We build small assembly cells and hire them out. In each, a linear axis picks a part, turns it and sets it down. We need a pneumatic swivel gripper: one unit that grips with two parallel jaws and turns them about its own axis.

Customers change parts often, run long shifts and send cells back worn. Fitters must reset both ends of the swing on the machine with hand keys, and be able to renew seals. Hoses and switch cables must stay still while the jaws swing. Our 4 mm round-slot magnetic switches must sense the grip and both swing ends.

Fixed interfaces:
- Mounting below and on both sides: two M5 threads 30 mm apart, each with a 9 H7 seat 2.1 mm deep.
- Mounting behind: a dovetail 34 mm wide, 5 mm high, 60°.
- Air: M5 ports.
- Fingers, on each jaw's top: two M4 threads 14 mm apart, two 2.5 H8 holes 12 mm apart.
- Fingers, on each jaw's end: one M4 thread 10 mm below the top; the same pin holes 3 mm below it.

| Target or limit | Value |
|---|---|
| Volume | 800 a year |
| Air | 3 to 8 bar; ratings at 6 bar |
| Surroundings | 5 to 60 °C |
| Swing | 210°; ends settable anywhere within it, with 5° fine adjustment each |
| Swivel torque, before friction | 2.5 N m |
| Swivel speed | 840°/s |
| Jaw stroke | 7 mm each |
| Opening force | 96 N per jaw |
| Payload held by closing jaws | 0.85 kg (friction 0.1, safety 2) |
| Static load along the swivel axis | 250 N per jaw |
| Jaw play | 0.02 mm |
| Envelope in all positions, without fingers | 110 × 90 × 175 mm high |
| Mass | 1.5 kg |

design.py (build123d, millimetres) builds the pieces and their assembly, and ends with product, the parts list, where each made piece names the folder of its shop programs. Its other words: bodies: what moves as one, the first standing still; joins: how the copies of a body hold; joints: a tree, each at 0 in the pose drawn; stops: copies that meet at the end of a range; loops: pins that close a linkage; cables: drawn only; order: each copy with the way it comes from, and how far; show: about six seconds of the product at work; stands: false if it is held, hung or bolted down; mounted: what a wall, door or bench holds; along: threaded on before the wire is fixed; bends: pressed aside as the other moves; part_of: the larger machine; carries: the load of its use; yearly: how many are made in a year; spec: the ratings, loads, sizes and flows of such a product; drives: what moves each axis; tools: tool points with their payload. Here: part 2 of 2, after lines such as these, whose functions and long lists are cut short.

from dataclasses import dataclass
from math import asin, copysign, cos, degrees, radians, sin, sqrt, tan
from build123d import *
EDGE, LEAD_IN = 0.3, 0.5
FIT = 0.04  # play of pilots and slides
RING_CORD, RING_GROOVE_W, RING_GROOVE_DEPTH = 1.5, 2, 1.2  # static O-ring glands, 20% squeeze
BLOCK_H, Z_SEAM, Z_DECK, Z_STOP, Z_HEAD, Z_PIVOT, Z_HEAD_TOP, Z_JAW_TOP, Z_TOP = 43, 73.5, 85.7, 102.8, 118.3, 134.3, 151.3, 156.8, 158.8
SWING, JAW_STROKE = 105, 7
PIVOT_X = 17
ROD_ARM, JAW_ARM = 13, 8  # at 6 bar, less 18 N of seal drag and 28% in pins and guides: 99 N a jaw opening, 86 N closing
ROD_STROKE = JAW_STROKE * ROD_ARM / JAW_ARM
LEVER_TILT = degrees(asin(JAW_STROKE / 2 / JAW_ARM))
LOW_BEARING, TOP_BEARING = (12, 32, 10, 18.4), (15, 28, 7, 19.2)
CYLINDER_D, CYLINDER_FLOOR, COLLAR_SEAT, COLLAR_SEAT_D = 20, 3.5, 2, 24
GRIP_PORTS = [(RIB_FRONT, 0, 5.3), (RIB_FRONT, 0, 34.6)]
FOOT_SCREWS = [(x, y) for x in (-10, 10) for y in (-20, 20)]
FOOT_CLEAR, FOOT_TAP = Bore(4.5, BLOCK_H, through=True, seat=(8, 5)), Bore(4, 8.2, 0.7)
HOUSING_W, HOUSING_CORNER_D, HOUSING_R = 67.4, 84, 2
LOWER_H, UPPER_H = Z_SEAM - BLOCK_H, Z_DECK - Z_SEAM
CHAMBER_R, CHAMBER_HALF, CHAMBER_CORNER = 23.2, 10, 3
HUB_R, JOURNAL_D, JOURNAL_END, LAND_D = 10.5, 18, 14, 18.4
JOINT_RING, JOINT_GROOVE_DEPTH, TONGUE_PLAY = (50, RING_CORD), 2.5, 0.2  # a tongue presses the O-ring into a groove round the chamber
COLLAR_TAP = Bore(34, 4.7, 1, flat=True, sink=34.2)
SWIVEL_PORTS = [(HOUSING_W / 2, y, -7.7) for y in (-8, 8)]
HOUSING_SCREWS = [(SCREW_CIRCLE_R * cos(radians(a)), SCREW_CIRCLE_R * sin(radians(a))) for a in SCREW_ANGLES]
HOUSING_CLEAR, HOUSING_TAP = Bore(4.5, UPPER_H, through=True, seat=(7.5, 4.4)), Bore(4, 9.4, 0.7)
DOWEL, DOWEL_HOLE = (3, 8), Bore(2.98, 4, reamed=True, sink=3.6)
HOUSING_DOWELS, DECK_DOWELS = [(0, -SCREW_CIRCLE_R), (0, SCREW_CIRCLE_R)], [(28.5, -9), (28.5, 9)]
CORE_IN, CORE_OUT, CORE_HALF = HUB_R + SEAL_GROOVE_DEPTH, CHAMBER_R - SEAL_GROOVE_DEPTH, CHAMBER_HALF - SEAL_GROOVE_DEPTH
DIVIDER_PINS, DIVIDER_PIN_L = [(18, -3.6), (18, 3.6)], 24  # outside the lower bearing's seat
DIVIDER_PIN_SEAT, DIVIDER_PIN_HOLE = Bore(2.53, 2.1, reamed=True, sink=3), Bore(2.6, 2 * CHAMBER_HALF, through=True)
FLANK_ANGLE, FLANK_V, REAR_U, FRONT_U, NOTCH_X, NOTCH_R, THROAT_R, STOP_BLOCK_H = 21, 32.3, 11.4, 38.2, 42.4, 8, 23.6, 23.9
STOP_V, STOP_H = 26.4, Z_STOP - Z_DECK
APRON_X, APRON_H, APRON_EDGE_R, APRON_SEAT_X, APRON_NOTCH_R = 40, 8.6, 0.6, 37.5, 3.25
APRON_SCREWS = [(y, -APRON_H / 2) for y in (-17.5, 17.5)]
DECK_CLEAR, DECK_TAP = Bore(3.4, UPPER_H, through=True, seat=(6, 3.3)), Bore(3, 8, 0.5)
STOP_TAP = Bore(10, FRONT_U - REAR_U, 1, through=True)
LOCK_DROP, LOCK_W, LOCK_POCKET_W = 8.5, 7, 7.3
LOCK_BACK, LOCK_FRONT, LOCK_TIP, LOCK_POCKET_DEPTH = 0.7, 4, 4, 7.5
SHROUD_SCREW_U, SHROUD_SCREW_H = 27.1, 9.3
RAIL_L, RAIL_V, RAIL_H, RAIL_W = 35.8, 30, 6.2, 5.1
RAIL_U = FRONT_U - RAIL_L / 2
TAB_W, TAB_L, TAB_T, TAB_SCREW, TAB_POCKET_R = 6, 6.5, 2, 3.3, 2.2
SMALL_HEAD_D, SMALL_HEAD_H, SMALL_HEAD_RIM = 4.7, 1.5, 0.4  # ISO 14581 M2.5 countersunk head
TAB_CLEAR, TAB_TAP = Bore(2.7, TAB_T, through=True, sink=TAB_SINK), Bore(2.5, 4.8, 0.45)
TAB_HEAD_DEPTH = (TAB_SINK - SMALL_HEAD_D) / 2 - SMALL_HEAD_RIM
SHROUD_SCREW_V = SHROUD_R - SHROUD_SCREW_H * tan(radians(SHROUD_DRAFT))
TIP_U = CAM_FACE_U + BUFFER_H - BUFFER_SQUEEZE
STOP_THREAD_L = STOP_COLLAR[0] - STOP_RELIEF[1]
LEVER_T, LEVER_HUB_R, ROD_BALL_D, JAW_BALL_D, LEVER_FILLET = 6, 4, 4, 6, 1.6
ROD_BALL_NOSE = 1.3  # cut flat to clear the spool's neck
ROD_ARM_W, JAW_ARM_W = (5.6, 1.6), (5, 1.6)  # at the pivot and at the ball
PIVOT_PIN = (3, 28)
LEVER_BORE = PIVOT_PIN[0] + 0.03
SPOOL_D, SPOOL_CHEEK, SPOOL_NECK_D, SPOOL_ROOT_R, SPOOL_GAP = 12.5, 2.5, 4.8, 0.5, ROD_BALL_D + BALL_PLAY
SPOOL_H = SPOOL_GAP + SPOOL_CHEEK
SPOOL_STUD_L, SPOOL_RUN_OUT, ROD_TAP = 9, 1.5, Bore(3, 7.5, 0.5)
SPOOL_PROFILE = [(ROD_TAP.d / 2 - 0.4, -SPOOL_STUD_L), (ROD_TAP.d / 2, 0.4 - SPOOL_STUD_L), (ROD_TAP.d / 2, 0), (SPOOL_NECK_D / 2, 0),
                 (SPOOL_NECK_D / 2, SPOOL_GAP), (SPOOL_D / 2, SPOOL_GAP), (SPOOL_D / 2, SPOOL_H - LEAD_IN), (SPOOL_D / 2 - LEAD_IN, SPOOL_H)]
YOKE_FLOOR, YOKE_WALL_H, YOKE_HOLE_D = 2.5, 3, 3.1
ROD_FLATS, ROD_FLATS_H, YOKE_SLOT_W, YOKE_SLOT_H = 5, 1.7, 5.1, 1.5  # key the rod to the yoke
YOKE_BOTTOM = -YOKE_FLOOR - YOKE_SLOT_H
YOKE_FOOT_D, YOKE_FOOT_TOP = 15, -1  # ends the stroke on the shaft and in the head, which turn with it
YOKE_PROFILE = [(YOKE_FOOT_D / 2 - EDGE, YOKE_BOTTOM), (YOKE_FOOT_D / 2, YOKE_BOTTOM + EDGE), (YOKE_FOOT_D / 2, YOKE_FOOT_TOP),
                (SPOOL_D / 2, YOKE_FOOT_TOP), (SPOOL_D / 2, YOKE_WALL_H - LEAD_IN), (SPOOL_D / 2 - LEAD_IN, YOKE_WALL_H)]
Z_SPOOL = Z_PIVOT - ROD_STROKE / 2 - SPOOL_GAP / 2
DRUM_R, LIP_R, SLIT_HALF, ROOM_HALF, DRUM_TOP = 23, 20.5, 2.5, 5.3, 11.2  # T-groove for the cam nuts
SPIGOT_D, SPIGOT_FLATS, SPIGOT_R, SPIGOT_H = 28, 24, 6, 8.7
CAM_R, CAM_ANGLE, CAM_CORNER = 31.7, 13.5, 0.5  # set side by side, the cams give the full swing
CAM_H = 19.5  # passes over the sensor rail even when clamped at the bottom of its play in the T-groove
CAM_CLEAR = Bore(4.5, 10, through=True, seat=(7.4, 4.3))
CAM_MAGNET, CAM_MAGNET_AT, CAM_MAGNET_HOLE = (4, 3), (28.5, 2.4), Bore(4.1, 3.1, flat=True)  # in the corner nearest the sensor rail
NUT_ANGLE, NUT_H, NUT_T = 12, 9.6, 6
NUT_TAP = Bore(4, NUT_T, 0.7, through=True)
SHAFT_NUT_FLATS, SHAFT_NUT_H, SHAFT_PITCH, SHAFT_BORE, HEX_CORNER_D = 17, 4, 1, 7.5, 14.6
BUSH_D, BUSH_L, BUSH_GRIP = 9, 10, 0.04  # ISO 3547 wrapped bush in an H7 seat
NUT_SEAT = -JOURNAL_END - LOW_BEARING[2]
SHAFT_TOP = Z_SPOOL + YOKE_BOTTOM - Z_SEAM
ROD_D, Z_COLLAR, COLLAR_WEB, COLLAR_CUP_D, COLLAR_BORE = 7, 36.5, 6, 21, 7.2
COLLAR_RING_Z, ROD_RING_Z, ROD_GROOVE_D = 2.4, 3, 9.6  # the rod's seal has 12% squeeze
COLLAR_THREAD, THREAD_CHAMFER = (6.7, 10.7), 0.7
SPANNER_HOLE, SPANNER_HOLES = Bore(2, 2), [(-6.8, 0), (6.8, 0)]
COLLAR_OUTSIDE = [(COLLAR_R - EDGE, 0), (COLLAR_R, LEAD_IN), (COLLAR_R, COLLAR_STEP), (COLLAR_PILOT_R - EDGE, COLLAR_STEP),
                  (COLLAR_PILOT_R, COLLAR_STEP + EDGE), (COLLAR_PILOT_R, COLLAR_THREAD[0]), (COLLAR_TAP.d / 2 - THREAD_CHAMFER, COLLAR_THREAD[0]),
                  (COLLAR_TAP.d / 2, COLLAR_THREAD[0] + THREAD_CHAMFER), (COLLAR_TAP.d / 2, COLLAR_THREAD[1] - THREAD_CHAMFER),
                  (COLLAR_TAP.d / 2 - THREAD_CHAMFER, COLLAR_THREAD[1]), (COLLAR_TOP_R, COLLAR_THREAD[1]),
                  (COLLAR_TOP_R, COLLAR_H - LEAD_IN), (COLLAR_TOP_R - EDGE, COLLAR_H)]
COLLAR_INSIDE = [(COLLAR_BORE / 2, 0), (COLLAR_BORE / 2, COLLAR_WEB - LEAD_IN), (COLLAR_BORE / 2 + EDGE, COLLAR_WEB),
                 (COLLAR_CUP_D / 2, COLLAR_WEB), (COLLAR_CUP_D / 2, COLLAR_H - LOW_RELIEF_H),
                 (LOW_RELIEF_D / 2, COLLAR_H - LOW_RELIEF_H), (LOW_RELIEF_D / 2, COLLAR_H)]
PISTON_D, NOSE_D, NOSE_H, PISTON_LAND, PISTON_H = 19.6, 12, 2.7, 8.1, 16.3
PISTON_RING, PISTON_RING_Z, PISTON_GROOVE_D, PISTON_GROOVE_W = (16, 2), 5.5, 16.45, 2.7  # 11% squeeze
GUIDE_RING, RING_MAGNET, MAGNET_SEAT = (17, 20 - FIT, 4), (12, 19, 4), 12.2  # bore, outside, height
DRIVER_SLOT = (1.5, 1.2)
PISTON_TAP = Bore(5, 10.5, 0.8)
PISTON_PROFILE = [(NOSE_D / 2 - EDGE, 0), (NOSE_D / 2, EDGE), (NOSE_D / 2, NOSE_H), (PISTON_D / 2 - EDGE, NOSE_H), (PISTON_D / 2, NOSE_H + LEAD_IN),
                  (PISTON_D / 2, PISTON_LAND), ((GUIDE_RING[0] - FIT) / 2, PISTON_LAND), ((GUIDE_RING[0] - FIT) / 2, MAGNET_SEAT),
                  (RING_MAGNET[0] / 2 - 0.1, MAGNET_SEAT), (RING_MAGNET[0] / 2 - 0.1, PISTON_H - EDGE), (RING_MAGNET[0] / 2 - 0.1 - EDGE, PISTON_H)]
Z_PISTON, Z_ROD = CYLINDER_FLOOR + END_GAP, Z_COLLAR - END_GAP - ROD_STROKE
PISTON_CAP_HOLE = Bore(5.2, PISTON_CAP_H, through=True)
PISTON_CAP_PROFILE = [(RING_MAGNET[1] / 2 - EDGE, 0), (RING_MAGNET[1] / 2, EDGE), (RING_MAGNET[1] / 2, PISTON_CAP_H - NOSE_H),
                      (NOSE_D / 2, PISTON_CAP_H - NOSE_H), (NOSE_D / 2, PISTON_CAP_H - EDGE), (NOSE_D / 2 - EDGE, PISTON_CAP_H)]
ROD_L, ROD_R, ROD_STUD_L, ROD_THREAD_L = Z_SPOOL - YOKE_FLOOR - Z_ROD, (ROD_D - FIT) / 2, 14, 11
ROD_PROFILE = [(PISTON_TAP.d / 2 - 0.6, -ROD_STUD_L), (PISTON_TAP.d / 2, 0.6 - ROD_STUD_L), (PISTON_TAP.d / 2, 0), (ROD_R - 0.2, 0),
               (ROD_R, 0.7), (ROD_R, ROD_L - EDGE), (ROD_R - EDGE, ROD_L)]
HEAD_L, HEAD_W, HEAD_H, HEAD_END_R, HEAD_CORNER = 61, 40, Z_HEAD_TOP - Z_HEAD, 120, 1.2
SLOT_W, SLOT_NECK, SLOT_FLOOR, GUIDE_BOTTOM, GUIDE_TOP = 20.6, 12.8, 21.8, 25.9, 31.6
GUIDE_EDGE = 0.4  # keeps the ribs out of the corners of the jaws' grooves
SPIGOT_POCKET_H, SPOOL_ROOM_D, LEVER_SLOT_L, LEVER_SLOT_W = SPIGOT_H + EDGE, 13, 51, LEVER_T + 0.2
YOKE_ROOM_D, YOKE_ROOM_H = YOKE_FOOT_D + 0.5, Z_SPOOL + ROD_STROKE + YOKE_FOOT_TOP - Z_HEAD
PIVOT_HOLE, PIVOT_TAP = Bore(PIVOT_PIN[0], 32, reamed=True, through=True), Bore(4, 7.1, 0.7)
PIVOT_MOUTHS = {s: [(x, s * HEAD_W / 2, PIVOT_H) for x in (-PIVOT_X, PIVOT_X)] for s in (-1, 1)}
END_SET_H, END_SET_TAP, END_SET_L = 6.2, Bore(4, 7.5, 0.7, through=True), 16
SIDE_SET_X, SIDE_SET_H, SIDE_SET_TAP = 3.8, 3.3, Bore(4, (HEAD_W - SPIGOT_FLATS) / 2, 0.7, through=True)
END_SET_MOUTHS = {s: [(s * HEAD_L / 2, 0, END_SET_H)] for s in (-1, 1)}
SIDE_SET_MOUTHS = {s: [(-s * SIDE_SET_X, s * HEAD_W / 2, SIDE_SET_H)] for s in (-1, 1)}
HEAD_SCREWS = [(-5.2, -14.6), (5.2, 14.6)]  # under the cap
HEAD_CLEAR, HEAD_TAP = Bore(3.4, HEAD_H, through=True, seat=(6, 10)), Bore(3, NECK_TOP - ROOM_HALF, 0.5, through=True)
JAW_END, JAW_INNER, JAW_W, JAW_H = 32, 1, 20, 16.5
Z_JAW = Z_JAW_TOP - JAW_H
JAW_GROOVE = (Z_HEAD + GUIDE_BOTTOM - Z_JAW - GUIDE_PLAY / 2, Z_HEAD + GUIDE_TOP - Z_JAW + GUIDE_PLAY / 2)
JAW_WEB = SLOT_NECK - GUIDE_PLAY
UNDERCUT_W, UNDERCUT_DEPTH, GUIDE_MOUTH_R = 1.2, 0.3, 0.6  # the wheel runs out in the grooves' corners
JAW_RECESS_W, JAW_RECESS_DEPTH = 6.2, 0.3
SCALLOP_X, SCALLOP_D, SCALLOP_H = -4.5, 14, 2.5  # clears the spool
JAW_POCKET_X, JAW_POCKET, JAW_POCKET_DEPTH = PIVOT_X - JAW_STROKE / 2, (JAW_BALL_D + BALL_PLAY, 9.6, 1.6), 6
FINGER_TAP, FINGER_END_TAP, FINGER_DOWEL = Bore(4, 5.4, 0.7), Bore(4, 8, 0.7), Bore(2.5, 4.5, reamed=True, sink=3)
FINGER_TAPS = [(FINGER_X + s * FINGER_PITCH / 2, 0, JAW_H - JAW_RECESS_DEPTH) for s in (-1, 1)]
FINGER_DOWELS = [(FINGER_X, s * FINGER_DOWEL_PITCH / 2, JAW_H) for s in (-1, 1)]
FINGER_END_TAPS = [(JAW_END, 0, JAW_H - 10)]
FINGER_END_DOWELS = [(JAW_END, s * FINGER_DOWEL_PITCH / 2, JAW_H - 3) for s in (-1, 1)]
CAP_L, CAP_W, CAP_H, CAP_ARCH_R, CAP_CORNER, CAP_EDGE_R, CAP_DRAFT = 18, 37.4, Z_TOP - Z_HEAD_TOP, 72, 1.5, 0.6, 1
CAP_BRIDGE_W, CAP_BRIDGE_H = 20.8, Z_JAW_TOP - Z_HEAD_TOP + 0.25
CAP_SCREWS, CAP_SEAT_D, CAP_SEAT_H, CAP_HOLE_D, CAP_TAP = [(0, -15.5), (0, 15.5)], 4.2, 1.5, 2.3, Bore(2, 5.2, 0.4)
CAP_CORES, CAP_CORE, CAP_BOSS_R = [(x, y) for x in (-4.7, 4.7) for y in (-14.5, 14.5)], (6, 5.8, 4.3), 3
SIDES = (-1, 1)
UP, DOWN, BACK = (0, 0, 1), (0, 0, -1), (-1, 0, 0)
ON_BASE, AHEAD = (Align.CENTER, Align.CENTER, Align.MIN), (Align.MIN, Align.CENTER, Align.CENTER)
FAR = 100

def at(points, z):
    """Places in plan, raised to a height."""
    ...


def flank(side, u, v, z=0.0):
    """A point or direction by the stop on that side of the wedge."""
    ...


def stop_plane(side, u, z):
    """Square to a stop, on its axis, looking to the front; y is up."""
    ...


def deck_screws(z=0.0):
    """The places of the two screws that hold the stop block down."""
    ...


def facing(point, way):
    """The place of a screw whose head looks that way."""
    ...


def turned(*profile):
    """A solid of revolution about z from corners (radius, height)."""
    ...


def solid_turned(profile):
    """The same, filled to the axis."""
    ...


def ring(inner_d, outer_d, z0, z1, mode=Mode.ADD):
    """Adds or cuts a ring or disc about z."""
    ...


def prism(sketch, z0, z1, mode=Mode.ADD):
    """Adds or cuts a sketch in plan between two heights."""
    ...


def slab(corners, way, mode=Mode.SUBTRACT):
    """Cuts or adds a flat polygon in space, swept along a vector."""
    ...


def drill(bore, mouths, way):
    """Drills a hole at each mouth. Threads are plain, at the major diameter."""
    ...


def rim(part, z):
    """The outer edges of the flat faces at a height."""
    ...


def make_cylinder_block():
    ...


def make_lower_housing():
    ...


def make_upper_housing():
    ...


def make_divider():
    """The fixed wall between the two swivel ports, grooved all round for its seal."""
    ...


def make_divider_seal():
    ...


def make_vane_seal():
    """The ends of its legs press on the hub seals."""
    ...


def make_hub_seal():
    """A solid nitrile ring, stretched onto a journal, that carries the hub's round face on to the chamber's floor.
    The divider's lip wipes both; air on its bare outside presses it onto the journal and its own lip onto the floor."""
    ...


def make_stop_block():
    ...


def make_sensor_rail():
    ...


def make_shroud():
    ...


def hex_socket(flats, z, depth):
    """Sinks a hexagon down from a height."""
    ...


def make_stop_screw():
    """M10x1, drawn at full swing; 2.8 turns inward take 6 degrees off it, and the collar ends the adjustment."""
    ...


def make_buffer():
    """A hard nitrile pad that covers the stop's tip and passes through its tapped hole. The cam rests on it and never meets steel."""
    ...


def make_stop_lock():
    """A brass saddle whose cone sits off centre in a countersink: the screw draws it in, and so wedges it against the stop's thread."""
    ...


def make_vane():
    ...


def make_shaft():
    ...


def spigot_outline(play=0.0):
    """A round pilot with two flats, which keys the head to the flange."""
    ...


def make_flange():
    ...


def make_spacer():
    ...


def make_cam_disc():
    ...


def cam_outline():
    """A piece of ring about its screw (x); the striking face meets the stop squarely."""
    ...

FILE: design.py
def make_stop_cam():
    """Turned over, it serves the other stop, so each end has a magnet pocket."""
    with BuildPart() as cam:
        prism(cam_outline(), -CAM_H / 2, CAM_H / 2)
        drill(CAM_CLEAR, [(CAM_R, 0, 0)], BACK)
        for end in SIDES:
            drill(CAM_MAGNET_HOLE, at([CAM_MAGNET_AT], end * CAM_H / 2), (0, 0, -end))
    return cam.part


def cam_nut_outline():
    with BuildSketch() as outline:
        Circle(LIP_R)
        half = [(x, x * tan(radians(NUT_ANGLE))) for x in (DRUM_R, LIP_R - NUT_T)]
        Polygon(*half, *[(x, -y) for x, y in reversed(half)], align=None, mode=Mode.INTERSECT)
    return outline.sketch


def make_cam_nut():
    with BuildPart() as nut:
        prism(cam_nut_outline(), -NUT_H / 2, NUT_H / 2)
        drill(NUT_TAP, [(LIP_R, 0, 0)], BACK)
    return nut.part


def head_outline():
    corner = HEAD_L / 2 - HEAD_END_R + sqrt(HEAD_END_R ** 2 - (HEAD_W / 2) ** 2)
    with BuildSketch() as outline:
        with BuildLine():
            for s in SIDES:
                ThreePointArc((s * corner, -HEAD_W / 2), (s * HEAD_L / 2, 0), (s * corner, HEAD_W / 2))
                Line((-corner, s * HEAD_W / 2), (corner, s * HEAD_W / 2))
        make_face()
        fillet(outline.vertices(), HEAD_CORNER)
    return outline.sketch


def lever_slot():
    with BuildSketch() as slot:
        SlotOverall(LEVER_SLOT_L, LEVER_SLOT_W)
    return slot.sketch


def make_head():
    with BuildPart() as head:
        prism(head_outline(), 0, HEAD_H)
        chamfer(rim(head, 0) + rim(head, HEAD_H), EDGE)
        # T-slot: two guide ribs between a wide foot room and a shallow rebate
        for width, z0, z1 in ((SLOT_W, SLOT_FLOOR, GUIDE_BOTTOM), (SLOT_NECK, GUIDE_BOTTOM, GUIDE_TOP), (SLOT_W, GUIDE_TOP, HEAD_H)):
            with Locations((0, 0, z0)):
                Box(FAR, width, z1 - z0, align=ON_BASE, mode=Mode.SUBTRACT)
        chamfer([e for e in head.edges().filter_by(Axis.X) if abs(abs(e.center().Y) - SLOT_NECK / 2) < 1e-4], GUIDE_EDGE)
        prism(spigot_outline(), 0, SPIGOT_POCKET_H, Mode.SUBTRACT)
        ring(0, SPOOL_ROOM_D, 0, SLOT_FLOOR, Mode.SUBTRACT)
        ring(0, YOKE_ROOM_D, 0, YOKE_ROOM_H, Mode.SUBTRACT)
        prism(lever_slot(), 0, SLOT_FLOOR, Mode.SUBTRACT)
        chamfer(head.faces().sort_by(Axis.Z)[0].inner_wires()[0].edges(), EDGE)
        drill(HEAD_CLEAR, at(HEAD_SCREWS, HEAD_H), DOWN)
        drill(CAP_TAP, at(CAP_SCREWS, HEAD_H), DOWN)
        drill(PIVOT_HOLE, PIVOT_MOUTHS[-1], (0, 1, 0))
        for s in SIDES:
            drill(PIVOT_TAP, PIVOT_MOUTHS[s], (0, -s, 0))
            drill(SIDE_SET_TAP, SIDE_SET_MOUTHS[s], (0, -s, 0))
            drill(END_SET_TAP, END_SET_MOUTHS[s], (-s, 0, 0))
    return head.part


def drafted_block(length, width, height, corner):
    with BuildPart(mode=Mode.PRIVATE) as block:
        with BuildSketch():
            RectangleRounded(length, width, corner)
        extrude(amount=height)
        draft([f for f in block.faces() if abs(f.normal_at().Z) < 0.5], Plane.XY, CAP_DRAFT)
    return block.part


def cap_hollows():
    """The passage for the jaws, and four pockets that keep the cap's walls even."""
    lean = CAP_BRIDGE_H * tan(radians(CAP_DRAFT))
    half = CAP_BRIDGE_W / 2
    with BuildPart(mode=Mode.PRIVATE) as hollows:
        corners = [(-half, 0), (half, 0), (half - lean, CAP_BRIDGE_H), (lean - half, CAP_BRIDGE_H)]
        slab([(-FAR / 2, y, z) for y, z in corners], (FAR, 0, 0), Mode.ADD)
        pocket = drafted_block(*CAP_CORE, CAP_CORNER / 2)
        with Locations(*CAP_CORES):
            add(pocket)
        with Locations(*CAP_SCREWS):
            Cone(CAP_BOSS_R, CAP_BOSS_R + lean, CAP_BRIDGE_H, align=ON_BASE, mode=Mode.SUBTRACT)
    return hollows.part


def make_cap():
    r = CAP_SEAT_D / 2
    seat = solid_turned([(CAP_HOLE_D / 2, 0), (CAP_HOLE_D / 2, CAP_SEAT_H), (r, CAP_SEAT_H), (r + CAP_H * tan(radians(CAP_DRAFT)), CAP_SEAT_H + CAP_H)])
    with BuildPart() as cap:
        add(drafted_block(CAP_L, CAP_W, CAP_H + 1, CAP_CORNER))
        with Locations((0, 0, CAP_H - CAP_ARCH_R)):
            Cylinder(CAP_ARCH_R, FAR, rotation=(0, 90, 0), mode=Mode.INTERSECT)
        fillet(cap.faces().sort_by(Axis.Z)[-1].edges(), CAP_EDGE_R)
        add(cap_hollows(), mode=Mode.SUBTRACT)
        with Locations(*CAP_SCREWS):
            add(seat, mode=Mode.SUBTRACT)
    return cap.part


# ---------------------------------------------------------------- gripping pieces

def make_rod_collar():
    """Closes the cylinder round the rod, centres the block, and is screwed into the housing to clamp the lower bearing's outer ring."""
    half = RING_GROOVE_W / 2
    with BuildPart() as collar:
        add(turned(*COLLAR_OUTSIDE, *reversed(COLLAR_INSIDE)))
        ring(CYLINDER_D - 2 * RING_GROOVE_DEPTH, CYLINDER_D, COLLAR_RING_Z - half, COLLAR_RING_Z + half, Mode.SUBTRACT)
        ring(0, ROD_GROOVE_D, ROD_RING_Z - half, ROD_RING_Z + half, Mode.SUBTRACT)
        drill(SPANNER_HOLE, at(SPANNER_HOLES, 0), UP)
    return collar.part


def make_piston():
    with BuildPart() as piston:
        add(solid_turned(PISTON_PROFILE))
        ring(PISTON_GROOVE_D, CYLINDER_D, PISTON_RING_Z - PISTON_GROOVE_W / 2, PISTON_RING_Z + PISTON_GROOVE_W / 2, Mode.SUBTRACT)
        drill(PISTON_TAP, [(0, 0, PISTON_H)], DOWN)
        Box(CYLINDER_D, *DRIVER_SLOT, align=ON_BASE, mode=Mode.SUBTRACT)
    return piston.part


def make_piston_cap():
    with BuildPart() as cap:
        add(solid_turned(PISTON_CAP_PROFILE))
        drill(PISTON_CAP_HOLE, [(0, 0, 0)], UP)
    return cap.part


def make_rod():
    with BuildPart() as rod:
        add(solid_turned(ROD_PROFILE))
        with BuildSketch(Plane.XY.offset(ROD_L)):
            Circle(ROD_D)
            Rectangle(FAR, ROD_FLATS, mode=Mode.SUBTRACT)
        extrude(amount=-ROD_FLATS_H, mode=Mode.SUBTRACT)
        drill(ROD_TAP, [(0, 0, ROD_L)], DOWN)
    return rod.part


def make_spool():
    """Upper cheek and neck; its stud clamps the yoke to the rod."""
    with BuildPart() as spool:
        add(solid_turned(SPOOL_PROFILE))
        neck = [e for e in spool.edges().filter_by(GeomType.CIRCLE) if abs(e.radius - SPOOL_NECK_D / 2) < 1e-4]
        fillet(ShapeList(neck).sort_by(Axis.Z)[-1], SPOOL_ROOT_R)
        with Locations((0, 0, SPOOL_H - DRIVER_SLOT[1])):
            Box(FAR, *DRIVER_SLOT, align=ON_BASE, mode=Mode.SUBTRACT)
    return spool.part


def make_spool_yoke():
    """The spool's lower cheek, fitted after the levers. Its walls flank their heads, so the rod turns with the head and nothing skids."""
    half, mouth = LEVER_SLOT_W / 2, LEVER_SLOT_W / 2 + EDGE
    with BuildPart() as yoke:
        add(solid_turned(YOKE_PROFILE))
        with BuildSketch(Plane.YZ):
            Polygon((-half, 0), (half, 0), (half, YOKE_WALL_H - EDGE), (mouth, YOKE_WALL_H), (-mouth, YOKE_WALL_H), (-half, YOKE_WALL_H - EDGE), align=None)
            with Locations((0, YOKE_BOTTOM)):
                Rectangle(YOKE_SLOT_W, YOKE_SLOT_H, align=(Align.CENTER, Align.MIN))
        extrude(amount=YOKE_FOOT_D, both=True, mode=Mode.SUBTRACT)
        Hole(YOKE_HOLE_D / 2)
    return yoke.part


def lever_outline():
    """A bell crank with a round head on each arm: toward -x for the spool, toward +y for the jaw."""
    (a, b), (c, d) = [w / 2 for w in ROD_ARM_W], [w / 2 for w in JAW_ARM_W]
    with BuildSketch() as outline:
        Circle(LEVER_HUB_R)
        Polygon((0, -a), (0, a), (-ROD_ARM, b), (-ROD_ARM, -b), align=None)
        Polygon((-c, 0), (c, 0), (d, JAW_ARM), (-d, JAW_ARM), align=None)
        with Locations((-ROD_ARM, 0)):
            Circle(ROD_BALL_D / 2)
        with Locations((0, JAW_ARM)):
            Circle(JAW_BALL_D / 2)
        offset(amount=LEVER_FILLET)
        offset(amount=-LEVER_FILLET)
        with Locations((-ROD_ARM - ROD_BALL_NOSE, 0)):
            Rectangle(FAR, FAR, align=(Align.MAX, Align.CENTER), mode=Mode.SUBTRACT)
    return outline.sketch


def make_lever():
    with BuildPart() as lever:
        prism(lever_outline(), -LEVER_T / 2, LEVER_T / 2)
        Hole(LEVER_BORE / 2)
        chamfer(lever.faces().filter_by(Plane.XY).edges(), EDGE)
    return lever.part


def jaw_pocket():
    with BuildSketch() as pocket:
        with Locations((JAW_POCKET_X, 0)):
            RectangleRounded(*JAW_POCKET)
    return pocket.sketch


def guide_mouth(side):
    """A guide groove's outline on the jaw's inner end."""
    low, high = JAW_GROOVE
    with BuildSketch(Plane.YZ.offset(JAW_INNER)) as mouth:
        with Locations((side * (JAW_WEB / 2 + high - low), (low + high) / 2)):
            RectangleRounded(2 * (high - low), high - low, GUIDE_MOUTH_R)
    return mouth.sketch


def make_jaw():
    low, high = JAW_GROOVE
    with BuildPart() as jaw:
        with BuildSketch(Plane.YZ.offset(JAW_INNER)):
            Rectangle(JAW_W, JAW_H, align=(Align.CENTER, Align.MIN))
            with Locations(*[(s * (JAW_WEB + JAW_W) / 2, low) for s in SIDES]):
                Rectangle(JAW_W, high - low, align=(Align.CENTER, Align.MIN), mode=Mode.SUBTRACT)
            with Locations(*[(s * JAW_WEB / 2, z) for s in SIDES for z in (low, high - UNDERCUT_W)]):
                Rectangle(2 * UNDERCUT_DEPTH, UNDERCUT_W, align=(Align.CENTER, Align.MIN), mode=Mode.SUBTRACT)
            with Locations((0, JAW_H)):
                Rectangle(JAW_RECESS_W, 2 * JAW_RECESS_DEPTH, mode=Mode.SUBTRACT)
        extrude(amount=JAW_END - JAW_INNER)
        # Lead-ins for the head's ribs
        for side in SIDES:
            extrude(guide_mouth(side).moved(Pos(LEAD_IN, 0, 0)), amount=2 * LEAD_IN, dir=BACK, taper=-45, mode=Mode.SUBTRACT)
        with Locations((SCALLOP_X, 0, 0)):
            Cylinder(SCALLOP_D / 2, SCALLOP_H, align=ON_BASE, mode=Mode.SUBTRACT)
        prism(jaw_pocket(), 0, JAW_POCKET_DEPTH, Mode.SUBTRACT)
        chamfer(jaw.faces().filter_by(Plane.XY).sort_by(Axis.Z)[0].inner_wires()[0].edges(), EDGE)
        drill(FINGER_TAP, FINGER_TAPS, DOWN)
        drill(FINGER_DOWEL, FINGER_DOWELS, DOWN)
        drill(FINGER_END_TAP, FINGER_END_TAPS, BACK)
        drill(FINGER_DOWEL, FINGER_END_DOWELS, BACK)
    return jaw.part


# ---------------------------------------------------------------- bought pieces

def shank(d, length):
    return [(0.38 * d, -length), (d / 2, 0.12 * d - length)]


def make_cap_screw(d, length):
    """ISO 4762."""
    head, key = {3: (5.5, 2.5), 4: (7, 3)}[d]
    with BuildPart() as screw:
        add(solid_turned([*shank(d, length), (d / 2, 0), (head / 2, 0), (head / 2, 0.9 * d), (0.45 * head, d)]))
        hex_socket(key, d, 0.55 * d)
    return screw.part


def make_set_screw(d, length):
    """ISO 4026."""
    with BuildPart() as screw:
        add(solid_turned([*shank(d, length), (d / 2, -EDGE), (d / 2 - EDGE, 0)]))
        hex_socket(d / 2, 0, 0.6 * d)
    return screw.part


def make_countersunk_screw(length, d=2.5):
    """ISO 14581."""
    with BuildPart() as screw:
        add(solid_turned([*shank(d, length), (d / 2, -SMALL_HEAD_H), (SMALL_HEAD_D / 2, -SMALL_HEAD_RIM), (SMALL_HEAD_D / 2, 0)]))
        with BuildSketch():
            Circle(0.48 * d)
            with PolarLocations(0.5 * d, 6):
                Circle(0.16 * d, mode=Mode.SUBTRACT)
        extrude(amount=-0.32 * d, mode=Mode.SUBTRACT)
    return screw.part


def make_pan_screw(d, length):
    """ISO 7045."""
    with BuildPart() as screw:
        add(solid_turned([*shank(d, length), (d / 2, 0), (d, 0), (d, 0.36 * d), (0.6 * d, 0.8 * d)]))
        with Locations((0, 0, 0.35 * d)):
            for turn in (0, 90):
                Box(d, d / 4, d, rotation=(0, 0, turn), align=ON_BASE, mode=Mode.SUBTRACT)
    return screw.part


def make_pin(d, length, edge=EDGE):
    """ISO 2338 or ISO 8734 dowel, or a disc magnet."""
    with BuildPart() as pin:
        Cylinder(d / 2, length, align=ON_BASE)
        chamfer(pin.edges().filter_by(GeomType.CIRCLE), edge)
    return pin.part


def make_sleeve(bore, outside, height):
    with BuildPart() as sleeve:
        ring(bore, outside, 0, height)
    return sleeve.part


def make_inner_ring(bore, outside, width, race):
    return make_sleeve(bore, race, width)


def make_outer_ring(bore, outside, width, race):
    with BuildPart() as outer:
        ring(race + 0.6, outside, 0, width)
        chamfer(rim(outer, 0) + rim(outer, width), EDGE)
    return outer.part


def make_o_ring(bore, cord):
    with BuildPart() as o_ring:
        Torus((bore + cord) / 2, cord / 2)
    return o_ring.part


def make_shaft_nut():
    r = SHAFT_NUT_FLATS / 2
    with BuildPart() as nut:
        with BuildSketch():
            RegularPolygon(r, 6, major_radius=False)
            Circle(LOW_BEARING[0] / 2, mode=Mode.SUBTRACT)
        extrude(amount=SHAFT_NUT_H)
        add(solid_turned([(r - 0.1, 0), (r + 3, SHAFT_NUT_H / 2), (r - 0.1, SHAFT_NUT_H)]), mode=Mode.INTERSECT)
    return nut.part


if __name__ == "__main__":
    seam, deck, drum, head = Pos(0, 0, Z_SEAM), Pos(0, 0, Z_DECK), Pos(0, 0, Z_STOP), Pos(0, 0, Z_HEAD)
    piston, half_turn, upright = Pos(0, 0, Z_PISTON), Rot(0, 0, 180), Rot(90, 0, 0)
    both_jaws = [Rot(0, 0, 0), half_turn]
    cams = [drum * Rot(0, 0, 180 + CAM_ANGLE), drum * Rot(0, 0, 180 - CAM_ANGLE)]
    rails = [deck * Location(Plane(flank(s, RAIL_U, RAIL_V), x_dir=flank(s, 0, 1), z_dir=flank(s, s, 0))) for s in SIDES]
    lock_u, magnet_z = FRONT_U - LOCK_POCKET_DEPTH, CAM_MAGNET_HOLE.depth - CAM_MAGNET[1] - CAM_H / 2
    dowel = make_pin(*DOWEL)

    assembly = Compound(children=[
        Pos(0, 0, 0) * make_cylinder_block(),  # Cylinder block-1
        seam * make_lower_housing(),  # Lower housing-1
        seam * make_upper_housing(),  # Upper housing-1
        seam * make_divider(),  # Divider-1
        seam * upright * make_divider_seal(),  # Divider seal-1
        Pos(0, 0, Z_COLLAR) * make_rod_collar(),  # Rod collar-1
        deck * make_stop_block(),  # Stop block-1
        deck * make_shroud(),  # Shroud-1
        *[place * make_sensor_rail() for place in rails],  # Sensor rail
        *[Location(stop_plane(s, TIP_U, Z_STOP)) * make_stop_screw() for s in SIDES],  # Stop screw
        *[facing(flank(s, TIP_U, STOP_V, Z_STOP), flank(s, -1, 0)) * make_buffer() for s in SIDES],  # Buffer
        *[Location(stop_plane(s, lock_u, Z_STOP)) * make_stop_lock() for s in SIDES],  # Stop lock
        seam * half_turn * make_shaft(),  # Shaft-1
        seam * half_turn * make_vane(),  # Vane-1
        seam * half_turn * upright * make_vane_seal(),  # Vane seal-1
        drum * make_flange(),  # Flange-1
        drum * make_spacer(),  # Spacer-1
        drum * make_cam_disc(),  # Cam disc-1
        *[place * Rot(turn, 0, 0) * make_stop_cam() for place, turn in zip(cams, (0, 180))],  # Stop cam
        *[place * make_cam_nut() for place in cams],  # Cam nut
        head * make_head(),  # Head-1
        Pos(0, 0, Z_HEAD_TOP) * make_cap(),  # Cap-1
        piston * make_piston(),  # Piston-1
        piston * Pos(0, 0, PISTON_H) * make_piston_cap(),  # Piston cap-1
        Pos(0, 0, Z_ROD) * make_rod(),  # Rod-1
        Pos(0, 0, Z_SPOOL) * make_spool(),  # Spool-1
        Pos(0, 0, Z_SPOOL) * make_spool_yoke(),  # Spool yoke-1
        *[turn * Pos(PIVOT_X, 0, Z_PIVOT) * upright * Rot(0, 0, LEVER_TILT) * make_lever() for turn in both_jaws],  # Lever
        *[turn * Pos(0, 0, Z_JAW) * make_jaw() for turn in both_jaws],  # Jaw
        seam * Pos(0, 0, NUT_SEAT) * make_outer_ring(*LOW_BEARING),  # Lower bearing outer ring-1
        seam * Pos(0, 0, NUT_SEAT) * make_inner_ring(*LOW_BEARING),  # Lower bearing inner ring-1
        seam * Pos(0, 0, JOURNAL_END) * make_outer_ring(*TOP_BEARING),  # Upper bearing outer ring-1
        seam * Pos(0, 0, JOURNAL_END) * make_inner_ring(*TOP_BEARING),  # Upper bearing inner ring-1
        seam * Pos(0, 0, NUT_SEAT - SHAFT_NUT_H) * make_shaft_nut(),  # Shaft nut-1
        seam * Pos(0, 0, SHAFT_TOP - BUSH_L) * make_sleeve(ROD_D, BUSH_D + BUSH_GRIP, BUSH_L),  # Rod bush-1
        *[seam * Rot(turn, 0, 0) * Pos(0, 0, CORE_HALF) * make_hub_seal() for turn in (180, 0)],  # Hub seal

        seam * Pos(0, 0, RING_GROOVE_DEPTH / 2 - JOINT_GROOVE_DEPTH) * make_o_ring(*JOINT_RING),  # Joint seal-1
        Pos(0, 0, Z_COLLAR + COLLAR_RING_Z) * make_o_ring(17.5, RING_CORD),  # Collar seal-1
        Pos(0, 0, Z_COLLAR + ROD_RING_Z) * make_o_ring(ROD_D, RING_CORD),  # Rod seal-1
        piston * Pos(0, 0, PISTON_RING_Z) * make_o_ring(*PISTON_RING),  # Piston seal-1
        piston * Pos(0, 0, PISTON_LAND) * make_sleeve(*GUIDE_RING),  # Guide ring-1
        piston * Pos(0, 0, MAGNET_SEAT) * make_sleeve(*RING_MAGNET),  # Piston magnet-1
        *[place * Pos(CAM_MAGNET_AT[0], -s * CAM_MAGNET_AT[1], magnet_z) * make_pin(*CAM_MAGNET, 0.2) for place, s in zip(cams, SIDES)],  # Cam magnet
        *[seam * Pos(p) * dowel for p in at(HOUSING_DOWELS, -DOWEL_HOLE.depth)],  # Dowel
        *[deck * Pos(p) * dowel for p in at(DECK_DOWELS, -DOWEL_HOLE.depth)],  # Dowel
        *[seam * Pos(p) * make_pin(2.5, DIVIDER_PIN_L) for p in at(DIVIDER_PINS, -CHAMBER_HALF - DIVIDER_PIN_SEAT.depth)],  # Divider pin
        *[Pos(s * PIVOT_X, PIVOT_PIN[1] / 2, Z_PIVOT) * upright * make_pin(*PIVOT_PIN) for s in (1, -1)],  # Pivot pin
        *[facing(p, DOWN) * make_cap_screw(4, 45) for p in at(FOOT_SCREWS, FOOT_CLEAR.seat[1])],  # Foot screw
        *[deck * Pos(p) * make_cap_screw(4, 16) for p in at(HOUSING_SCREWS, -HOUSING_CLEAR.seat[1])],  # Housing screw
        *[deck * facing((APRON_SEAT_X, y, z), (1, 0, 0)) * make_cap_screw(3, 10) for y, z in APRON_SCREWS],  # Apron screw
        *[seam * facing(p, DOWN) * make_cap_screw(3, 16) for p in deck_screws(DECK_CLEAR.seat[1])],  # Deck screw
        *[Location(stop_plane(s, lock_u + LOCK_FRONT, Z_STOP - LOCK_DROP)) * make_cap_screw(3, 10) for s in SIDES],  # Lock screw
        *[deck * facing(flank(s, RAIL_U, RAIL_V - TAB_SCREW, TAB_HEAD_DEPTH), DOWN) * make_countersunk_screw(6) for s in SIDES],  # Rail screw
        *[deck * facing(flank(s, SHROUD_SCREW_U, SHROUD_SCREW_V + SMALL_HEAD_RIM, SHROUD_SCREW_H), flank(s, 0, 1)) * make_countersunk_screw(4) for s in SIDES],  # Shroud screw
        *[place * facing((CAM_R - CAM_CLEAR.seat[1], 0, 0), (1, 0, 0)) * make_cap_screw(4, 12) for place in cams],  # Cam screw
        *[head * Pos(p) * make_cap_screw(3, 30) for p in at(HEAD_SCREWS, HEAD_H - HEAD_CLEAR.seat[1])],  # Head screw
        *[head * facing(p, (0, s, 0)) * make_set_screw(4, 6) for s in SIDES for p in PIVOT_MOUTHS[s]],  # Pivot set screw
        *[head * facing((s * ((SPIGOT_D - FIT) / 2 + END_SET_L), 0, END_SET_H), (s, 0, 0)) * make_set_screw(4, END_SET_L) for s in SIDES],  # End set screw
        *[head * facing((-s * SIDE_SET_X, s * (HEAD_W - FIT) / 2, SIDE_SET_H), (0, s, 0)) * make_set_screw(4, 8) for s in SIDES],  # Side set screw
        *[Pos(p) * make_pan_screw(2, 6) for p in at(CAP_SCREWS, Z_HEAD_TOP + CAP_SEAT_H)],  # Cap screw
    ])


def copies(name, count):
    return [f"{name}-{k + 1}" for k in range(count)]


def made(name, material, finish, **more):
    return {name: {"folder": name.lower().replace(" ", "_"), "material": material, "finish": finish, **more}}


def thread(male, d, pitch, start, end):
    """A thread between two points, or between two heights on the piece's axis."""
    start, end = [p if isinstance(p, tuple) else (0, 0, p) for p in (start, end)]
    return {"male": male, "d": d, "pitch": pitch, "from": start, "to": end}


def put(names, way, travel):
    return {"put": [names] if isinstance(names, str) else names, "from": way, "travel": travel}


ALUMINIUM, STAINLESS, CASE_STEEL = "aluminium 6061-T6", "stainless steel 303", "case-hardening steel 16MnCr5"
TEMPERED_STEEL = "alloy steel 42CrMo4"  # bar bought quenched and tempered
ACETAL, NITRILE = "acetal (POM)", "rubber NBR"
NUMBERED_SIDES = list(enumerate(SIDES, 1))
CAM_WAYS = {k: (-cos(radians(CAM_ANGLE)), s * sin(radians(CAM_ANGLE)), 0) for k, s in NUMBERED_SIDES}
ROD_BALL_X, JAW_BALL_Z = PIVOT_X - ROD_ARM * cos(radians(LEVER_TILT)), Z_PIVOT + JAW_ARM * cos(radians(LEVER_TILT))
JAWS = (("front", 1), ("rear", -1))

product = {
    "name": "Pneumatic swivel gripper unit, size 20",
    "yearly": 800,
    "pieces": {
        **made("Cylinder block", ALUMINIUM, "aluminium"),
        **made("Lower housing", ALUMINIUM, "aluminium", threads=[thread(False, COLLAR_TAP.d, COLLAR_TAP.pitch, -LOWER_H, COLLAR_TAP.depth - LOWER_H)]),
        **made("Upper housing", ALUMINIUM, "aluminium"),
        **made("Divider", ACETAL, "white plastic"),
        **made("Divider seal", NITRILE, "black rubber"),
        **made("Hub seal", NITRILE, "black rubber"),
        **made("Rod collar", ALUMINIUM, "aluminium", threads=[thread(True, COLLAR_TAP.d, COLLAR_TAP.pitch, *COLLAR_THREAD)]),
        **made("Stop block", ALUMINIUM, "aluminium", threads=[
            thread(False, STOP_TAP.d, STOP_TAP.pitch, flank(s, FRONT_U, STOP_V, STOP_H), flank(s, REAR_U, STOP_V, STOP_H)) for s in SIDES]),
        **made("Shroud", ACETAL, "#303232 plastic"),
        **made("Sensor rail", "aluminium 6063-T6", "aluminium"),
        **made("Stop screw", STAINLESS, "stainless steel", threads=[thread(True, STOP_TAP.d, STOP_TAP.pitch, 0, STOP_THREAD_L)]),
        **made("Buffer", NITRILE, "black rubber"),
        **made("Stop lock", "brass C360", "nickel"),
        **made("Shaft", TEMPERED_STEEL, "steel"),
        **made("Vane", ALUMINIUM, "aluminium"),
        **made("Vane seal", NITRILE, "black rubber"),
        **made("Flange", ALUMINIUM, "aluminium"),
        **made("Spacer", ALUMINIUM, "aluminium"),
        **made("Cam disc", ALUMINIUM, "aluminium"),
        **made("Stop cam", STAINLESS, "stainless steel"),  # austenitic, so that it doesn't short its magnet
        **made("Cam nut", TEMPERED_STEEL, "steel"),
        **made("Head", ALUMINIUM, "aluminium"),
        **made("Cap", ACETAL, "#0091dc plastic"),
        **made("Piston", ALUMINIUM, "aluminium", threads=[thread(False, PISTON_TAP.d, PISTON_TAP.pitch, PISTON_H, PISTON_H - PISTON_TAP.depth)]),
        **made("Piston cap", ALUMINIUM, "aluminium"),
        **made("Rod", STAINLESS, "stainless steel", threads=[
            thread(True, PISTON_TAP.d, PISTON_TAP.pitch, -ROD_STUD_L, ROD_THREAD_L - ROD_STUD_L),
            thread(False, ROD_TAP.d, ROD_TAP.pitch, ROD_L, ROD_L - ROD_TAP.depth)]),
        **made("Spool", CASE_STEEL, "steel", threads=[thread(True, ROD_TAP.d, ROD_TAP.pitch, -SPOOL_STUD_L, -SPOOL_RUN_OUT)]),
        **made("Spool yoke", CASE_STEEL, "steel"),
        **made("Lever", CASE_STEEL, "steel"),
        **made("Jaw", "stainless steel 420", "stainless steel"),
        "Lower bearing outer ring": {"bought": "BEARING 6201"},
        "Lower bearing inner ring": {"bought": "BEARING 6201"},
        "Upper bearing outer ring": {"bought": "BEARING 6902"},
        "Upper bearing inner ring": {"bought": "BEARING 6902"},
        "Shaft nut": {"bought": "thin hexagon nut M12x1, 17 across flats", "material": "steel", "finish": "zinc steel",
                      "threads": [thread(False, LOW_BEARING[0], SHAFT_PITCH, 0, SHAFT_NUT_H)]},
        "Rod bush": {"bought": "PTFE-lined wrapped bush ISO 3547 7 x 9 x 10", "material": "steel", "finish": "zinc steel", "grams": 1.8},
        "Joint seal": {"bought": "ORING 50x1.5", "material": NITRILE},
        "Collar seal": {"bought": "ORING 17.5x1.5", "material": NITRILE},
        "Rod seal": {"bought": "ORING 7x1.5", "material": NITRILE},
        "Piston seal": {"bought": "ORING 16x2", "material": NITRILE},
        "Guide ring": {"bought": "piston guide ring 20 x 17 x 4", "material": "PTFE", "finish": "brown plastic", "grams": 0.8},
        "Piston magnet": {"bought": "bonded ring magnet 19 x 12 x 4", "material": "ferrite", "finish": "dark grey plastic", "grams": 2.5},
        "Cam magnet": {"bought": "MAGNET 4x3"},
        "Dowel": {"bought": "ISO2338 3x8"},
        "Divider pin": {"bought": "ISO2338 2.5x24"},
        "Pivot pin": {"bought": "hardened dowel pin ISO 8734 3 x 28", "material": "hardened steel 100Cr6", "finish": "steel"},
        "Foot screw": {"bought": "ISO4762 M4x45"},
        "Housing screw": {"bought": "ISO4762 M4x16"},
        "Apron screw": {"bought": "ISO4762 M3x10", "finish": "stainless steel"},
        "Deck screw": {"bought": "ISO4762 M3x16"},
        "Lock screw": {"bought": "ISO4762 M3x10", "finish": "stainless steel"},
        **{name: {"bought": f"countersunk hexalobular screw ISO 14581 M2.5x{length}", "material": "stainless steel 304", "finish": "stainless steel",
                  "threads": [thread(True, TAB_TAP.d, TAB_TAP.pitch, -SMALL_HEAD_H, -length)]}
           for name, length in (("Rail screw", 6), ("Shroud screw", 4))},
        "Cam screw": {"bought": "ISO4762 M4x12"},
        "Head screw": {"bought": "ISO4762 M3x30"},
        "Pivot set screw": {"bought": "ISO4026 M4x6", "finish": "stainless steel"},
        "End set screw": {"bought": "ISO4026 M4x16", "finish": "stainless steel"},
        "Side set screw": {"bought": "ISO4026 M4x8", "finish": "stainless steel"},
        "Cap screw": {"bought": "ISO7045 M2x6"},
    },
    "bodies": {
        "frame": ["Cylinder block-1"],
        "head": ["Shaft-1", "Vane-1", "Vane seal-1", "Flange-1", "Spacer-1", "Cam disc-1", "Head-1", "Cap-1", "Shaft nut-1", "Rod bush-1",
                 "Lower bearing inner ring-1", "Upper bearing inner ring-1", *copies("Pivot set screw", 4),
                 *[copy for name in ("Hub seal", "Stop cam", "Cam nut", "Cam screw", "Cam magnet", "Pivot pin", "Head screw",
                                     "End set screw", "Side set screw", "Cap screw") for copy in copies(name, 2)]],
        "rod": ["Piston-1", "Piston cap-1", "Rod-1", "Spool-1", "Spool yoke-1", "Piston seal-1", "Guide ring-1", "Piston magnet-1"],
        "front lever": ["Lever-1"], "rear lever": ["Lever-2"], "front jaw": ["Jaw-1"], "rear jaw": ["Jaw-2"],
    },
    # The bearings are sealed; their inner rings slide onto the shaft, and its nut clamps them with vane and drum.
    # Order the 6201 with a static rating of at least 3.1 kN: it carries up to 750 N of thrust, and a quarter of the rating is allowed.
    # Tighten the shaft nut to 10 N m, the rod collar to 7, deck and apron screws to 1.2, the spool to 1 and the lock screws to 0.3.
    # The cam screws (12.9) take 3.5 N m: a cam then holds 1,100 N at its stop, three times the buffer's blow.
    # Cam and lock screws have a nylon patch; all other screws are set in threadlocker.
    # Grease at assembly (lithium soap, NLGI 2): all seals, the vane chamber, the cylinder, rod, pins, lever heads and jaw guides.
    # Keep it off the drum's rims and the cams. Greased, the seals drag about 0.4 N m, so the swivel starts at 1 bar.
    "joins": [
        ["Lower bearing outer ring-1", "Lower housing-1", "press"], ["Rod bush-1", "Shaft-1", "press"],
        *[[f"Dowel-{k}", "Lower housing-1", "press"] for k in (1, 2)],
        *[[f"Dowel-{k}", "Upper housing-1", "press"] for k in (3, 4)],
        *[[f"Buffer-{k}", f"Stop screw-{k}", "press"] for k in (1, 2)],
        *[[f"Cam magnet-{k}", f"Stop cam-{k}", "glue"] for k in (1, 2)],
        ["Shaft nut-1", "Shaft-1", "glue"], ["Spool-1", "Rod-1", "glue"], ["Piston-1", "Rod-1", "glue"],
    ],
    # The cams can be clamped anywhere round the drum (swing 0 to 210 degrees): with its stop backed out three turns, a cam lies on
    # the stop block and its screw faces the shroud's side hole. The key holds the cam there while the head is turned by hand.
    "joints": [
        {"name": "swivel", "type": "hinge", "on": "frame", "moves": "head", "at": [0, 0, Z_SEAM], "axis": UP, "range": [-SWING, SWING]},
        {"name": "grip", "type": "slide", "on": "head", "moves": "rod", "at": [0, 0, Z_STOP], "axis": UP, "range": [0, ROD_STROKE]},
        *[{"name": f"{end} lever", "type": "hinge", "on": "head", "moves": f"{end} lever", "at": [s * PIVOT_X, 0, Z_PIVOT], "axis": [0, s, 0],
           "range": [0, 2 * LEVER_TILT]} for end, s in JAWS],
        *[{"name": f"{end} jaw", "type": "slide", "on": "head", "moves": f"{end} jaw", "at": [s * PIVOT_X, 0, Z_JAW + sum(JAW_GROOVE) / 2],
           "axis": [s, 0, 0], "range": [0, JAW_STROKE]} for end, s in JAWS],
    ],
    "loops": [
        *[{"between": ["rod", f"{end} lever"], "type": "slot", "along": [1, 0, 0], "axis": [0, 1, 0],
           "at": [s * ROD_BALL_X, 0, Z_PIVOT - ROD_STROKE / 2]} for end, s in JAWS],
        *[{"between": [f"{end} jaw", f"{end} lever"], "type": "slot", "along": UP, "axis": [0, 1, 0],
           "at": [s * JAW_POCKET_X, 0, JAW_BALL_Z]} for end, s in JAWS],
    ],
    "stops": [
        *[{"joint": "swivel", "at": -s * SWING, "between": [f"Stop cam-{k}", f"Buffer-{k}"]} for k, s in NUMBERED_SIDES],
        {"joint": "grip", "at": 0, "between": ["Spool yoke-1", "Shaft-1"]},
        {"joint": "grip", "at": ROD_STROKE, "between": ["Spool yoke-1", "Head-1"]},
    ],
    "bends": [[f"Buffer-{k}", f"Stop cam-{k}"] for k in (1, 2)],
    # Rated at 6 bar, peak at 8 bar
    "drives": [
        {"joint": "swivel", "by": ["Lower housing-1", "Vane-1"], "rated": 2.5, "peak": 3.3, "speed": 840, "brake": False},
        # 188 N opening, 165 N closing. The yoke turns rod and piston with the head, so the air itself is the thrust bearing:
        # only the greased seals slip round, at 0.15 m/s at most.
        {"joint": "grip", "by": ["Cylinder block-1", "Piston-1"], "with": "swivel", "rated": 188, "peak": 251, "speed": 190, "brake": False},
    ],
    "tools": [{"on": "Head-1", "at": [0, 0, Z_JAW_TOP + 25], "payload_kg": 0.85}],  # estimated: friction 0.1, safety 2
    # Supply: air at 3 to 8 bar from the host's two 5/2 valves, to four M5 ports; the host's stop circuit vents it.
    # The two grip hoses pass through a double piloted check valve with a vent button, supplied with the unit and fixed beside the foot.
    # The stop circuit therefore doesn't vent the grip cylinder: it stays under pressure until the button is pressed, as a label on the foot warns.
    # The unit has no electrics of its own: 24 V proximity switches are accessories for its C-slots and rails.
    "cables": [],
    "order": [
        {"put": ["Lower housing-1"]},
        put(["Lower bearing outer ring-1", "Lower bearing inner ring-1"], DOWN, 20),
        put(["Joint seal-1", "Dowel-1", "Dowel-2", *copies("Divider pin", 2)], UP, 30),
        {"group": "vane", "steps": [{"put": ["Vane-1"]}, put("Hub seal-1", DOWN, 10), put("Hub seal-2", UP, 10), put("Vane seal-1", BACK, 20)]},
        put("@vane", UP, 35),
        {"group": "divider", "steps": [{"put": ["Divider-1"]}, put("Divider seal-1", (0, 1, 0), 15)]},
        put("@divider", UP, 35),
        {"group": "stops", "steps": [
            {"put": ["Stop block-1"]},
            *[step for k, s in NUMBERED_SIDES for step in (
                put(f"Sensor rail-{k}", flank(s, 0, 1), 20),
                put(f"Rail screw-{k}", DOWN, 20),
                put(f"Stop lock-{k}", flank(s, 1, 0), 12),
                put(f"Lock screw-{k}", flank(s, 1, 0), 16),
                put(f"Stop screw-{k}", flank(s, 1, 0), 32),
                put(f"Buffer-{k}", flank(s, -1, 0), 12))]]},
        {"group": "upper half", "steps": [
            {"put": ["Upper housing-1"]},
            put(["Dowel-3", "Dowel-4"], UP, 20),
            put("@stops", UP, 25),
            put(copies("Apron screw", 2), (1, 0, 0), 25),
            put(copies("Deck screw", 2), DOWN, 25)]},
        put("@upper half", UP, 30),
        put(copies("Housing screw", 4), UP, 50),
        put(["Upper bearing outer ring-1", "Upper bearing inner ring-1"], UP, 30),
        {"group": "drum", "steps": [
            {"put": ["Shaft-1"]},
            put("Rod bush-1", UP, 15),
            put("Flange-1", DOWN, 90),
            put("Spacer-1", DOWN, 70),
            *[put(nut, DOWN, 70) for nut in copies("Cam nut", 2)],
            put("Cam disc-1", DOWN, 60),
            *[step for k, way in CAM_WAYS.items() for step in (put(f"Stop cam-{k}", way, 20), put(f"Cam screw-{k}", way, 25))],
            put(copies("Cam magnet", 2), DOWN, 55)]},
        put("@drum", UP, 60),
        put("Shaft nut-1", DOWN, 15),
        put("Shroud-1", UP, 50),
        *[put(f"Shroud screw-{k}", flank(s, 0, 1), 10) for k, s in NUMBERED_SIDES],
        # The head lies on its back. The spool rests in its bore, and each lever is pinned before the next piece comes.
        {"group": "gripper", "steps": [
            {"put": ["Head-1"]},
            put("Jaw-1", (1, 0, 0), 35),
            put("Jaw-2", BACK, 35),
            put("Spool-1", DOWN, 20),
            *[step for k in (1, 2) for step in (put(f"Lever-{k}", DOWN, 30), put(f"Pivot pin-{k}", (0, -1, 0), 40))],
            put(["Pivot set screw-1", "Pivot set screw-2"], (0, -1, 0), 10),
            put(["Pivot set screw-3", "Pivot set screw-4"], (0, 1, 0), 10),
            put("Spool yoke-1", DOWN, 15),
            put("Rod-1", DOWN, 15)]},  # a driver between the open jaws screws the spool into it
        put("@gripper", UP, 120),
        put(copies("Head screw", 2), UP, 50),
        *[put(f"End set screw-{k}", (s, 0, 0), 20) for k, s in NUMBERED_SIDES],
        *[put(f"Side set screw-{k}", (0, s, 0), 12) for k, s in NUMBERED_SIDES],
        {"group": "collar", "steps": [{"put": ["Rod collar-1"]}, put(["Collar seal-1", "Rod seal-1"], DOWN, 10)]},
        put("@collar", DOWN, 40),
        put("Piston cap-1", DOWN, 20),
        {"group": "piston", "steps": [{"put": ["Piston-1"]}, put("Piston seal-1", DOWN, 12), put("Guide ring-1", UP, 12), put("Piston magnet-1", UP, 10)]},
        put("@piston", DOWN, 15),  # the yoke holds the rod against turning
        put("Cylinder block-1", DOWN, 45),
        put(copies("Foot screw", 4), DOWN, 55),
        put("Cap-1", UP, 12),
        put(copies("Cap screw", 2), UP, 15),
    ],
    "show": [
        {"move": {"grip": ROD_STROKE}, "seconds": 0.6},
        {"move": {"swivel": -SWING}, "seconds": 1},
        {"move": {"grip": 0}, "seconds": 0.6},
        {"move": {"swivel": SWING}, "seconds": 1.6},
        {"move": {"grip": ROD_STROKE}, "seconds": 0.6},
        {"move": {"swivel": 0}, "seconds": 1},
        {"move": {"grip": 0}, "seconds": 0.6},
    ],
    "carries": [{"on": copies("Jaw", 2), "newtons": 500}],
    "stands": False, "mounted": ["Cylinder block-1"], "part_of": "handling machine",
    "spec": {
        "size": [93.3, HOUSING_W, Z_TOP], "grams": 1330,
        "mates": [["Cylinder block-1", "M5"], ["Lower housing-1", "M5"], ["Jaw-1", "M4"], ["Jaw-2", "M4"]],
        "work": [{"drive": "grip", "by": "fluid", "out": "front jaw", "travel": JAW_STROKE, "newtons": 96, "rated": 188}],
        "loads": [{"in": "Cylinder block-1", "bar": 8}, {"in": "Lower housing-1", "bar": 8}, {"joint": "swivel", "newton_metres": 3.3}],
        "flows": [
            *[{"of": "air", "bar": 6, "in": [x - 1, y, z], "out": [CYLINDER_D / 2 - 1.5, y, z], "bore": 2} for x, y, z in GRIP_PORTS],
            *[{"of": "air", "bar": 6, "in": [x - 1, y, Z_SEAM + z], "out": [0, 2 * y, Z_SEAM], "bore": 2} for x, y, z in SWIVEL_PORTS],
        ],
    },
}
